**Product brief: knock-down test tube rack, 50 places, 16 mm tubes**

**Who and why**
- Schools and small laboratories fill, sort, watch and carry tubes on the bench.
- Assembled racks are costly to ship and hard to clean. Ours ships flat, and the user puts it together and takes it apart for washing.

**Must fit**
- 50 round-bottomed tubes, 15.2 to 16 mm in diameter, 100 to 150 mm long, with caps up to 18 mm.
- Trade practice for these tubes: holes 16.3 to 17.5 mm, pitch 19.5 mm or more.

**Targets**
- Assembled: at most 280 x 125 x 70 mm and 220 g, empty.
- Packed: at most 35 mm thick.
- Support at least 40 mm of a tube's length, so that a knocked tall tube stays in. Leave at least 40 mm of a 100 mm tube free to grip.
- Tubes lean no more than 3 degrees.
- Carries 1.8 kg (50 long tubes, full) with no more than 3 mm of sag.
- Stands full on a 10 degree slope.
- Carried by both ends, with a hold for four fingertips at each. Neither end comes off under a 50 N outward pull.
- No tools and no small loose parts. No piece needs more than a 40 N push; none comes off under less than 5 N.

**Use and environment**
- Contents visible from the side; spills drain through.
- 0 to 60 °C. Washed in lukewarm water with detergent, then dilute bleach or a brief wipe of 70% ethanol. Steam sterilising is not required.

**Business**
- 50,000 racks a year. A cheap product: cost decides between designs that meet the targets.
- We are a general plastics-goods maker: moulding, extrusion, thermoforming, sheet cutting and routing, and a toolroom. Outside suppliers offer metal stampings, wire goods, castings, turned parts and fasteners.

## Design

## What the brief asks of the structure

Fifty full tubes weigh 18 N, and the rack about 2 N more. The hard cases are the floor under the tubes, an end pulled outward by 50 N, and joints that a user makes and undoes by hand.

## Decisions

**1. Five flat pieces, no fasteners.** A one-piece rack that supports 40 mm of tube is over 40 mm tall, so it cannot meet a 35 mm pack. I use three plates between two end frames. Laid flat, the stack is 8 + 8 + 9 mm of plates and 8 mm of frames side by side: 33 mm. Screwing the plates on, with two screws at each plate end, takes 12 screws a rack. That means 600,000 a year, a tool, and small parts to lose.

**2. Ten by five places.** The pitch is 22.2 mm along and 21 mm across, which leaves at least 3 mm between 18 mm caps on upright tubes. The rack measures 250 x 110 x 62 mm.

**3. Two guide plates above a seat plate.** Two tiers would be cheaper. But a 15.2 mm tube can tilt about 18 degrees in one thin 16.5 mm hole. At the seat, 45 mm lower, its tip could be 15 mm off, which is more than half a pitch. A middle plate 19 mm below the top one catches the tip about 6 mm off, still inside the hole. Held by two holes, the tube then reaches the seat within about 2.5 mm, inside the seat's 5.5 mm radius.

The plates' top faces stand 13.5, 40 and 59 mm above the bench. A 16 mm tube's bottom sits at 11.3 mm, so 47 mm is supported, and 49 mm of a 100 mm tube stands above the frames. The wider gap between the lower plates leaves room for a hand slot.

**4. Clear polystyrene plates, high-impact polystyrene frames.** Clear plates keep the contents in view. Polypropylene resists solvents better, but at under half the stiffness the same seat plate would sag about 3 mm, with nothing in hand. Acrylic is clear but dearer. The frames need no clarity; they take the knocks, so they get the tougher grade.

**5. Seat ribs sized by sag.** The deck is 2 mm thick. Four ribs run unbroken between the rows of holes.
- With 7 mm ribs, the section through the seats has I of about 750 mm⁴. Sag is 5 x 18 x 236³ / (384 x 3,100 x 750) = 1.3 mm; I allow 1.4 mm for give at the ends.
- Stress at the rib tips is 531 N·mm x 7 / 750 = 5 MPa.
- Ribs 3 mm deep would sag about 6 mm by the same sum, so they fail here. On the guide plates they would suffice to steady tubes, but not to lift a full rack.
- The 7 mm ribs end 4.5 mm above the bench.
- The guide plates' ribs are 6 mm deep, also along the long edges where a hand takes hold, because someone will lift a full rack by the top plate. With 3 mm ribs, its 20 N at midspan would give up to 28 MPa at the nearest holes (1,070 N·mm x 3.3 / 124 mm⁴), over half the material's strength. With 6 mm ribs it gives 1,070 x 5.2 / 530 = 10.5 MPa.

**6. Seats that centre and drain.** Each seat is an 8 mm hole countersunk to 11 mm. A 16 mm tube rests on the rim and a 15.2 mm one in the cone. Either closes its hole, so a seat drains only while it is empty. Guide holes are 16.5 mm with a 0.5 mm lead-in.

For a full rack, a 6 mm drain lies between each two seats of a row, 45 in all. Its edge is 11.1 - 3 = 8.1 mm from a tube's axis, just clear of a 16 mm tube. Surface tension can hold back 4 x 0.072 / 0.006 = 48 Pa, or 5 mm of water, of which 2 mm stands in the hole. So at most 3 mm stays on the deck; 3 mm drains could leave 8 mm. A section through the drains keeps more deck than one through the seats, so the sag sum holds.

**7. Hooks behind lugs.** A plain tongue in a groove would let the frame pull off. So each plate end turns down as a hook, 2 mm thick and 2 mm deep, which slides behind two lugs in a 4.5 mm deep groove. Nominal play, before draft, is 0.25 mm at the lugs' inner ends.

For the 50 N pull, I put all of it on one plate: 25 N a lug. If 5 mm of hook carries it, stress is 25 x 2 / (5 x 1.93² / 6) = 16 MPa.

The hook's nose narrows from 2 to 0.6 mm, so it can catch a frame standing up to 1.4 mm out of line.

**8. A click in the middle of each end.** A bump on the groove's floor lifts the hook 0.8 mm, then a notch drops over it and the plate rests unbent. In the middle, the whole 110 mm end can bow. The groove's roof arches 1.1 mm to make room; under a flat roof the plate would jam.

I estimate 3.6 N to bow a guide plate's end. With 45 degree flanks and friction of 0.3, release takes 3.6 x (1.3 / 0.7 + 0.3) = 8 N an end, or 16 N a plate. The seat plate, at 4.4 N with its drains left out, takes 19 N.

**9. Frames held upright by the roof's corners.** The roof slopes down to 0.05 mm over the plate's tip at the four corners. That limits the frames' lean to about 1 degree. The slope lets a slightly thick deck turn a little instead of jamming.

**10. One frame for both ends.** The frame is symmetric front to back, so one mould serves both ends. Its slot is 74 x 17.5 mm for four fingertips. The feet sit at the outer edges, for a wide stance.

## Making 50,000 racks a year

Cutting the plates from sheet means 7.3 m of hole edge a rack, plus 50 countersinks, and still gives no ribs or hooks. All pieces are therefore injection moulded, from three moulds.

- **Guide plate, 100,000 a year.** It has no undercuts. Walls have 1 degree of draft, and the 1.5 mm ribs are thinner than the deck, against sink.
- **Seat plate, 50,000 a year.** It has the same outline and ends. The cones open upward, so pins in the upper mould half form them.
- **End frame, 100,000 a year.** The mould parts at the inner face. The passages behind the lugs are undercut, so a slide at each edge forms them. They widen toward the edges: 0.5 degrees on guiding faces and 3 degrees where the slides shut on the core. Pockets leave a 3 mm panel with 1.8 mm walls.
- **Bought parts:** none. The tubes are the user's own.

## Putting it together

1. Stand the frames parallel, grooves inward, and steady them.
2. Slide the seat plate into the lowest grooves from the rear, ribs down, until it clicks. Its rear border stops on the rear lugs, flush with the frames.
3. Slide a guide plate into the middle grooves.
4. Slide the other into the top grooves. The same stops line up all three sets of holes.
5. Try a tube.

Push both ends of a plate together; a skewed plate wedges and can break its hook. The hook's stress under a skewed 40 N push is still to be worked out, and the hook thickened if it is too high.

## Check against the brief

| Target | Verdict |
|---|---|
| 50 places; hole and pitch practice | Met: 16.5 mm holes, 17.5 mm at the lead-in; least pitch 21 mm |
| 280 x 125 x 70 mm | Met: 250 x 110 x 62 mm |
| 220 g | Met: about 197 g (guide plates 45 g each, seat plate 57 g, frames 25 g each) |
| Pack 35 mm | Met by the bare stack: 33 mm. That leaves 2 mm for packaging, so it must be film or thin board, not yet chosen |
| 40 mm supported, 40 mm free | Met: 47 and 49 mm |
| Lean 3 degrees | Met at nominal size, untouched: for a 15.2 mm tube, 0.8 mm frame lean + 0.25 mm plate play + 0.65 mm hole clearance, over 39.7 mm, is 2.5 degrees. Missed with all grooves 0.2 mm loose: a 0.25 mm gap over 4.4 mm of plate end leans the frames alone 3.3 degrees. The lug steel must be adjusted against this too |
| Sag 3 mm under 1.8 kg | Met when first loaded, at room temperature: 1.4 mm. Not shown for long loading or 60 °C: sag reaches 3 mm if the modulus falls to 1,450 MPa. Check the grade's creep data, and enlarge the seat ribs if it falls lower |
| Full on a 10 degree slope | Met: 52 mm half-stance under a centre of mass about 82 mm up tips near 30 degrees |
| Four-fingertip hold at each end | Met: 74 mm slots |
| 50 N outward pull | To be tested; 16 MPa by the sum above |
| No tools or small parts | Met |
| Push 5 to 40 N | 16 to 19 N at nominal size, to be tested. Missed at the tightest fit: a groove 0.2 mm tight may take 78 N on the seat plate. The toolroom must adjust the lug steel to a master plate |
| Visible contents | Met: clear plates, open sides |
| Spills drain through | Met at empty seats. In a full rack, seated tubes close their holes and the 45 drains between them stay open; by the sum above, up to 3 mm of water may stay on the deck. To be tested with water in a full rack before release; if it stays, the drains need collars 3 mm deep under the deck |
| 0 to 60 °C, washing | To be tested, above all ethanol on stressed clear plates |
| Low cost | Not costed; moulds, material and moulding must be priced before the design is released |

Trade-offs, of which I accept the last two:
- **Sway.** Shallow grooves cannot make the rack rigid lengthwise. The empty rack sways about 1 mm each way at the top plate, and I estimate 2.7 mm under 5 N. Tubes then lean about 4 degrees: (2.7 x 45.5 / 59 + 0.9) / 39.7. This stays open: we must ask the brief's author whether the 3 degrees apply under a push. If so, the grooves must be deeper.
- **Hard pushes.** About 40 N on one tube at midspan bends the seat plate onto the bench.
- **Chemicals and heat.** Polystyrene rules out steam, acetone and aromatic solvents.

One risk I do not accept untested: **lifting by the top plate.** The guide plates' ribs are sized for it, but the 10.5 MPa leaves out bending across the plate, between fingers under its two long edges, and the load on its ends in the frames. A plate that breaks drops the glass, so a full rack must pass such a lift before release.

design.py (build123d, millimetres) builds the pieces and their assembly, and ends with product, the parts list, where each made piece names the folder of its shop programs. Its other words: bodies: what moves as one, the first standing still; joints: a tree, each at 0 in the pose drawn; holds_by: the pair that keeps a setting, or hand, or load; loose: taken away before the rest moves; stops: copies that meet at the end of a range; order: each copy with the way it comes from, and how far; show: about six seconds of the product at work; comes_out: pulls right out; tube: a soft hose that may be pinched shut; prop: only held or worked on; carries: the load of its use; yearly: how many are made in a year; spec: the ratings, loads, sizes and flows of such a product.

FILE: design.py
"""Knock-down test tube rack: 50 places for 16 mm tubes, three clear plates in two end frames."""
from math import radians, sqrt, tan

from build123d import *

LENGTH, WIDTH, HEIGHT = 250, 110, 62
SEAT_Z, MIDDLE_Z, TOP_Z = LEVELS = 13.5, 40, 59  # top faces of the plates
DRAFT = 1
FIT_DRAFT, SHUT_DRAFT = 0.5, 3  # of faces that guide, and where a slide shuts on the core
RAMP = 25  # slope of rib ends and hook noses
PLAY = 0.25  # of a hook behind its lug and over the groove's floor
LEAD_IN = 0.5  # at the mouths of guide holes, on the plates' corners, under hook noses and on lugs
ROOT_R = 0.5  # at the roots of ribs and hooks

# Places, to the standard for 16x100 tubes: hole 16.3 to 17.5, pitch 19.5 or more
COLUMNS, ROWS = 10, 5
PITCH_X, PITCH_Y = 22.2, 21
GUIDE_D = 16.5
SEAT_D, SEAT_BEVEL = 8, 1.5
DRAIN_D = 6  # between the seats of a row, clear of the tubes
TUBE_D, TUBE_L, TUBE_WALL = 16, 100, 1

# End frame
FRAME_T = 8
PANEL, WALL = 3, 1.8  # the walls are 0.6 x the panel, against sink
CORNER_R, EDGE_R = 3, 1.5
FOOT_W = 9
SLOT_W, SLOT_R = 74, 0.5
POCKET_R, POCKET_FLOOR_R = 2, 1
GROOVE_D = 4.5
LUG_L, LUG_RAMP_L, LUG_RAMP_H = 22, 8, 0.3
# A groove's roof clears the deck by 0.25 or more over the lugs, and closes in on its tip at the four corners.
# That holds the frames upright to about 1 degree; a thick deck turns a little and does not jam
TIP_GAP, ROOF_SLOPE = 0.05, 4

# Detent: a bump in the middle of each groove's floor bows the plate's end up, until a notch drops over it unloaded
CATCH = 0.8  # the notch's depth
DETENT_L, DETENT_H, FLANK = 5, 1.5, 45
RELIEF = 1.1  # room over the deck for that bow

# Plates
DECK = 2
BORDER_H = 2  # ribs on the long edges; the hooks are as high
HOOK_W = 2
NOSE_W = 0.6  # the taper catches 1.4 at the far lug, where a loose frame can stray 0.9
STOP_W = 2  # the rear border
RIB_L, RIB_W, GUIDE_RIB_H = 232, 1.5, 6  # a full rack lifted by the top plate bends it to 10.5 MPa
EDGE_RIB_L, EDGE_RIB_W = 220, 1.2  # these deepen the guide plates' borders, within their faces
SEAT_RIB_H = 7  # fifty full tubes sag the seat plate by 1.4

INNER_X = LENGTH / 2 - FRAME_T
PLATE_L, PLATE_H = 2 * (INNER_X + GROOVE_D) - PLAY, DECK + BORDER_H
FLOOR = PLATE_H + PLAY  # of a groove, below the plate's top face
LUG_T, LUG_H = GROOVE_D - HOOK_W - PLAY, FLOOR - DECK
LUG_OUT = WIDTH / 2 - STOP_W  # the rear border stops here, with the plate flush
LUG_IN = LUG_OUT - LUG_L
FOOT_Y, FOOT_H = (WIDTH - FOOT_W) / 2, SEAT_Z - FLOOR - WALL
SLOT_H = MIDDLE_Z - FLOOR - SEAT_Z - RELIEF - 2 * WALL
SLOT_Z = SEAT_Z + RELIEF + WALL + SLOT_H / 2
LAST_X, LAST_Y = (COLUMNS - 1) / 2 * PITCH_X, (ROWS - 1) / 2 * PITCH_Y  # the rear right place
TUBE_Z = SEAT_Z + sqrt((TUBE_D / 2) ** 2 - (SEAT_D / 2 + SEAT_BEVEL) ** 2)  # on the seat's rim
ON_BASE, FROM_TOP = (Align.CENTER, Align.MIN), (Align.CENTER, Align.MAX)


def hook_tunnels():
    """The passages behind the six lugs; each widens toward its mouth, most on the lug's side and on top."""
    lug_end = Plane.XZ.offset(LUG_IN)
    with BuildPart() as tunnels:
        with BuildSketch(lug_end), Locations((LUG_T, SEAT_Z - FLOOR)):
            Rectangle(GROOVE_D - LUG_T, LUG_H - LUG_RAMP_H, align=Align.MIN)
        extrude(amount=WIDTH / 2 - LUG_IN)
        for axis, side, angle in (Axis.X, 0, SHUT_DRAFT), (Axis.Z, -1, SHUT_DRAFT), (Axis.X, -1, FIT_DRAFT), (Axis.Z, 0, FIT_DRAFT):
            draft(tunnels.faces().sort_by(axis)[side], lug_end, -angle)
        with Locations([(0, 0, z - SEAT_Z) for z in (MIDDLE_Z, TOP_Z)]):
            add(tunnels.part)
        mirror(about=Plane.XZ)
    return tunnels.part


def make_end_frame():
    """The inner face lies on x = 0. It is symmetric, so one moulding serves both ends."""
    tunnels = hook_tunnels()
    levels = [(0, z) for z in LEVELS]
    with BuildPart() as frame:
        with BuildSketch(Plane.YZ) as outline:
            Rectangle(WIDTH, HEIGHT, align=ON_BASE)
            Rectangle(WIDTH - 2 * FOOT_W, FOOT_H, align=ON_BASE, mode=Mode.SUBTRACT)
            soles, arch, top = outline.vertices().group_by(Axis.Y)
            fillet(soles + top, CORNER_R)
            fillet(arch, SLOT_R)
            with Locations((0, SLOT_Z)):  # hand slot
                RectangleRounded(SLOT_W, SLOT_H, SLOT_R, mode=Mode.SUBTRACT)
        extrude(amount=FRAME_T)
        draft(frame.faces().filter_by(Axis.X, reverse=True), Plane.YZ, DRAFT)
        fillet(frame.faces().sort_by(Axis.X)[-1].edges(), EDGE_R)

        # Pockets core the inner face out to the panel
        side_w = (WIDTH - SLOT_W) / 2 - 2 * WALL
        upper_z = MIDDLE_Z + RELIEF + WALL
        with BuildSketch(Plane.YZ):
            with Locations((0, upper_z)):
                RectangleRounded(WIDTH - 2 * WALL, TOP_Z - FLOOR - WALL - upper_z, POCKET_R, align=ON_BASE)
            with Locations((0, SLOT_Z)), GridLocations(SLOT_W + 2 * WALL + side_w, 0, 2, 1):
                RectangleRounded(side_w, SLOT_H, POCKET_R)
            with Locations((-FOOT_Y, WALL), (FOOT_Y, WALL)):
                RectangleRounded(FOOT_W - 2 * WALL, FOOT_H - WALL, POCKET_R, align=ON_BASE)
        extrude(amount=FRAME_T - PANEL, taper=DRAFT, mode=Mode.SUBTRACT)
        fillet(frame.edges(Select.LAST).group_by(Axis.X)[-1], POCKET_FLOOR_R)

        # Three grooves, open at both edges; the flat back wall guides the plate all the way
        with BuildSketch(Plane.XZ), Locations(levels):
            Polygon((0, -FLOOR), (GROOVE_D, GROOVE_D * tan(radians(FIT_DRAFT)) - FLOOR),
                    (GROOVE_D, TIP_GAP), (0, TIP_GAP + GROOVE_D * tan(radians(ROOF_SLOPE))), align=None)
        extrude(amount=WIDTH / 2, both=True, mode=Mode.SUBTRACT)

        # Between the corners each roof rises in a flat arch
        with BuildSketch(mode=Mode.PRIVATE) as vault:
            with BuildLine():
                ThreePointArc((-LUG_OUT, 0), (0, RELIEF), (LUG_OUT, 0))
                Polyline((LUG_OUT, 0), (LUG_OUT, -DECK), (-LUG_OUT, -DECK), (-LUG_OUT, 0))
            make_face()
        with BuildSketch(Plane.YZ), Locations(levels):
            add(vault.sketch)
        extrude(amount=GROOVE_D, taper=FIT_DRAFT, mode=Mode.SUBTRACT)

        # Two lugs in each groove carry the deck and hold the hook
        with BuildSketch(Plane.YZ.offset(LUG_T)):
            with Locations(levels), Locations((0, -DECK)):
                Polygon((LUG_IN, -LUG_H - WALL / 2), (LUG_OUT, -LUG_H - WALL / 2), (LUG_OUT, -LEAD_IN),
                        (LUG_OUT - LEAD_IN, 0), (LUG_IN + LUG_RAMP_L, 0), (LUG_IN, -LUG_RAMP_H), align=None)
            mirror(about=Plane.YZ)
        extrude(amount=-LUG_T, taper=FIT_DRAFT)
        add(tunnels, mode=Mode.SUBTRACT)

        # The detents' bumps
        with BuildSketch(Plane.YZ.offset(GROOVE_D)), Locations(levels), Locations((0, CATCH - PLATE_H)):
            Trapezoid(DETENT_L, DETENT_H, FLANK, align=FROM_TOP)
        extrude(amount=-GROOVE_D, taper=FIT_DRAFT)
    return frame.part


def ribbed_plate(hole_d, bevel, rib_h):
    """The top face lies on z = 0; the noses of the hooks point to -y."""
    with BuildPart() as plate:
        with BuildSketch():
            RectangleRounded(PLATE_L, WIDTH, LEAD_IN)
        extrude(amount=-PLATE_H)

        # The hollow underside leaves a hook with a tapered nose at each end, and the rear border as the stop
        with BuildSketch(Plane.XY.offset(-DECK)), Locations((0, -WIDTH / 2)):
            Rectangle(PLATE_L - 2 * HOOK_W, WIDTH - STOP_W, align=ON_BASE)
            Trapezoid(PLATE_L - 2 * NOSE_W, (HOOK_W - NOSE_W) / tan(radians(RAMP)), 90 - RAMP, align=ON_BASE)
        extrude(amount=-BORDER_H, mode=Mode.SUBTRACT)

        # The front border and the ribs between the rows run out short of the frames
        ribs = [((RIB_W - WIDTH) / 2, BORDER_H)]
        ribs += [((row - ROWS / 2) * PITCH_Y, rib_h) for row in range(1, ROWS)]
        for y, height in ribs:
            with BuildSketch(Plane.XZ.offset(-y)):
                with Locations((0, -DECK - height / 2)):
                    Trapezoid(RIB_L, height, RAMP, rotation=180)
            extrude(amount=RIB_W / 2, both=True)

        with GridLocations(PITCH_X, PITCH_Y, COLUMNS, ROWS):
            CounterSinkHole(hole_d / 2, hole_d / 2 + bevel, counter_sink_angle=90)
        walls = plate.faces().filter_by(lambda face: abs(face.normal_at().Z) < 0.01)
        draft(walls, -Plane.XY, DRAFT)

        # Ribs and hooks are rounded at the root
        underside = plate.faces().filter_by(Plane.XY).sort_by(Axis.Z)[-2]
        roots = underside.edges().filter_by(GeomType.LINE).filter_by_position(Axis.Y, RIB_W / 2 - WIDTH / 2, WIDTH / 2)
        fillet(roots, ROOT_R)

        # Each hook has the detent's notch in its middle, and a lead-in under its nose
        with BuildSketch(Plane.YZ.offset(INNER_X)):
            with Locations((0, CATCH - PLATE_H)):
                Trapezoid(DETENT_L, DETENT_H, FLANK, align=FROM_TOP)
            with Locations((-WIDTH / 2, -PLATE_H)):
                RegularPolygon(LEAD_IN, 4)
        notches = extrude(amount=GROOVE_D, mode=Mode.SUBTRACT)
        mirror(notches, Plane.YZ, mode=Mode.SUBTRACT)
    return plate.part


def make_guide_plate():
    with BuildPart() as plate:
        add(ribbed_plate(GUIDE_D, LEAD_IN, GUIDE_RIB_H))
        # A hand takes hold of the long edges, so both borders deepen there into ribs
        with BuildSketch(Plane.XY.offset(-DECK)), GridLocations(0, WIDTH - RIB_W, 1, 2):
            Rectangle(EDGE_RIB_L, EDGE_RIB_W)
        extrude(amount=-GUIDE_RIB_H, taper=DRAFT)
    return plate.part


def make_seat_plate():
    with BuildPart() as plate:
        add(ribbed_plate(SEAT_D, SEAT_BEVEL, SEAT_RIB_H))
        # Seated tubes close their holes, so drains between them let a spill through
        with BuildSketch(Plane.XY.offset(-DECK)), GridLocations(PITCH_X, PITCH_Y, COLUMNS - 1, ROWS):
            Circle(DRAIN_D / 2)
        extrude(amount=2 * DECK, taper=DRAFT, mode=Mode.SUBTRACT)
    return plate.part


def make_test_tube():
    # The user's own rimless 16x100 tube, built about the centre of its round bottom
    with BuildPart() as tube:
        for radius, mode in (TUBE_D / 2, Mode.ADD), (TUBE_D / 2 - TUBE_WALL, Mode.SUBTRACT):
            Cylinder(radius, TUBE_L - TUBE_D / 2, align=(Align.CENTER, Align.CENTER, Align.MIN), mode=mode)
            Sphere(radius, mode=mode)
    return tube.part


if __name__ == "__main__":
    end_frame, guide_plate = make_end_frame(), make_guide_plate()
    assembly = Compound(children=[
        Location((-INNER_X, 0, 0), (0, 0, 180)) * end_frame,  # End frame-1
        Location((INNER_X, 0, 0)) * end_frame,  # End frame-2
        Location((0, 0, SEAT_Z)) * make_seat_plate(),  # Seat plate-1
        Location((0, 0, MIDDLE_Z)) * guide_plate,  # Guide plate-1
        Location((0, 0, TOP_Z)) * guide_plate,  # Guide plate-2
        Location((LAST_X, LAST_Y, TUBE_Z)) * make_test_tube(),  # Test tube-1
    ])

CLEAR_BLUE = "#3f5ce0 clear plastic"
TUBE_LIFT = 50
TUBE_GRIP = [LAST_X, LAST_Y, HEIGHT + 35]
SLOT_GRIP = [LENGTH / 2 - FRAME_T / 2, 0, SLOT_Z + SLOT_H / 2]
FRAMES = ["End frame-1", "End frame-2"]
PLATES = {"seat": ("Seat plate-1", SEAT_Z), "middle": ("Guide plate-1", MIDDLE_Z), "top": ("Guide plate-2", TOP_Z)}


def slide_act(joint, way, curve):
    plate, z = PLATES[joint]
    y = -WIDTH / 2 if way == "out" else WIDTH / 2
    return {"act": f"slide {joint} plate {way}", "joint": joint, "from": curve[0][0], "to": curve[-1][0], "grip": plate,
            "at": [0, y, z - DECK / 2], "hold": "End frame-1", "by": [[plate, frame] for frame in FRAMES],
            "curve": curve, "source": "worked"}


product = {
    "name": "Knock-down test tube rack, 50 places, 16 mm",
    "yearly": 50000,
    "pieces": {
        "End frame": {"folder": "end_frame", "material": "HIPS", "finish": "white plastic"},
        "Seat plate": {"folder": "seat_plate", "material": "PS", "finish": CLEAR_BLUE},
        "Guide plate": {"folder": "guide_plate", "material": "PS", "finish": CLEAR_BLUE},
        "Test tube": {"bought": "test tube 16 x 100", "material": "glass", "finish": "clear", "grams": 10, "prop": True},
    },
    "bodies": {"frames": FRAMES, **{f"{name} plate": [plate] for name, (plate, _) in PLATES.items()}, "tube": ["Test tube-1"]},
    "joints": [
        {"name": "tube", "type": "slide", "on": "seat plate", "moves": "tube", "at": [LAST_X, LAST_Y, TUBE_Z],
         "axis": [0, 0, 1], "range": [0, TUBE_LIFT], "loose": True},
        # Each plate is held and stopped in both frames, of which one is named; its ends bow as they slide over the bumps
        *[{"name": name, "type": "slide", "on": "frames", "moves": f"{name} plate", "at": [0, 0, z], "axis": [0, 1, 0],
           "range": [0, WIDTH], "comes_out": True, "holds_by": [plate, "End frame-1"]} for name, (plate, z) in PLATES.items()],
    ],
    "stops": [{"joint": name, "at": 0, "between": [plate, "End frame-1"]} for name, (plate, _) in PLATES.items()],
    # The fingers steady the frames until the seat plate is in
    "order": [{"put": FRAMES},
              *[{"put": [plate], "from": [0, 1, 0], "travel": WIDTH} for plate, _ in PLATES.values()],
              {"put": ["Test tube-1"], "from": [0, 0, 1], "travel": TUBE_LIFT}],
    "show": [{"move": {"tube": TUBE_LIFT}, "seconds": 1.5}, {"move": {"top": 70, "middle": 35}, "seconds": 1.5},
             {"move": {"top": 0, "middle": 0}, "seconds": 1.5}, {"move": {"tube": 0}, "seconds": 1.5}],
    "carries": [{"on": ["Seat plate-1"], "newtons": 18}],  # fifty long glass tubes full of water
    "spec": {
        "size": [LENGTH, WIDTH, HEIGHT], "grams": 197,
        "mates": [["Guide plate-1", "16x100 hole"], ["Guide plate-2", "16x100 hole"]],
        "wetted": FRAMES + [plate for plate, _ in PLATES.values()],  # by spills and washing
        "meets": ["water", "ethanol", "bleach"], "range_c": [0, 60],
        "loads": [{"on": "End frame-2", "newtons": 50, "way": [1, 0, 0], "at": SLOT_GRIP}],
        "acts": [
            {"act": "tube into hole", "joint": "tube", "from": TUBE_LIFT, "to": 0, "grip": "Test tube-1", "at": TUBE_GRIP,
             "hold": "End frame-1", "by": ["weight"], "curve": [[TUBE_LIFT, -0.1], [0.1, -0.1], [0, 0]], "source": "worked"},
            # The empty rack, with a hand in each slot; a full one takes 20 N
            {"act": "lift", "from": 0, "to": 100, "grip": "End frame-2", "at": SLOT_GRIP,
             "hold": "End frame-1", "by": ["weight"], "curve": [[0, 0], [0.5, 1.9], [100, 1.9]], "source": "worked"},
            {"act": "tube from hole", "joint": "tube", "from": 0, "to": TUBE_LIFT, "grip": "Test tube-1", "at": TUBE_GRIP,
             "hold": "End frame-1", "by": ["weight"], "curve": [[0, 0.1], [TUBE_LIFT, 0.1]], "source": "worked"},
            # Up the notches' flanks, then friction on bumps and roofs until the bow eases; the middle plate is as the top one
            slide_act("top", "out", [[0, 0.1], [CATCH, 16], [1, 4.4], [25, 4], [35, 2.8], [43, 0.1], [WIDTH, 0.1]]),
            slide_act("seat", "out", [[0, 0.2], [CATCH, 19], [1, 5.4], [25, 4.7], [35, 3.1], [43, 0.2], [WIDTH, 0.2]]),
            slide_act("seat", "in", [[WIDTH, 0.2], [43, 0.2], [35, 3.5], [25, 4.9], [1, 5.4], [CATCH, -2], [0.1, 0], [0, 10]]),
            slide_act("top", "in", [[WIDTH, 0.1], [43, 0.1], [35, 3.1], [25, 4.2], [1, 4.4], [CATCH, -1.6], [0.1, 0], [0, 10]]),
        ],
    },
}
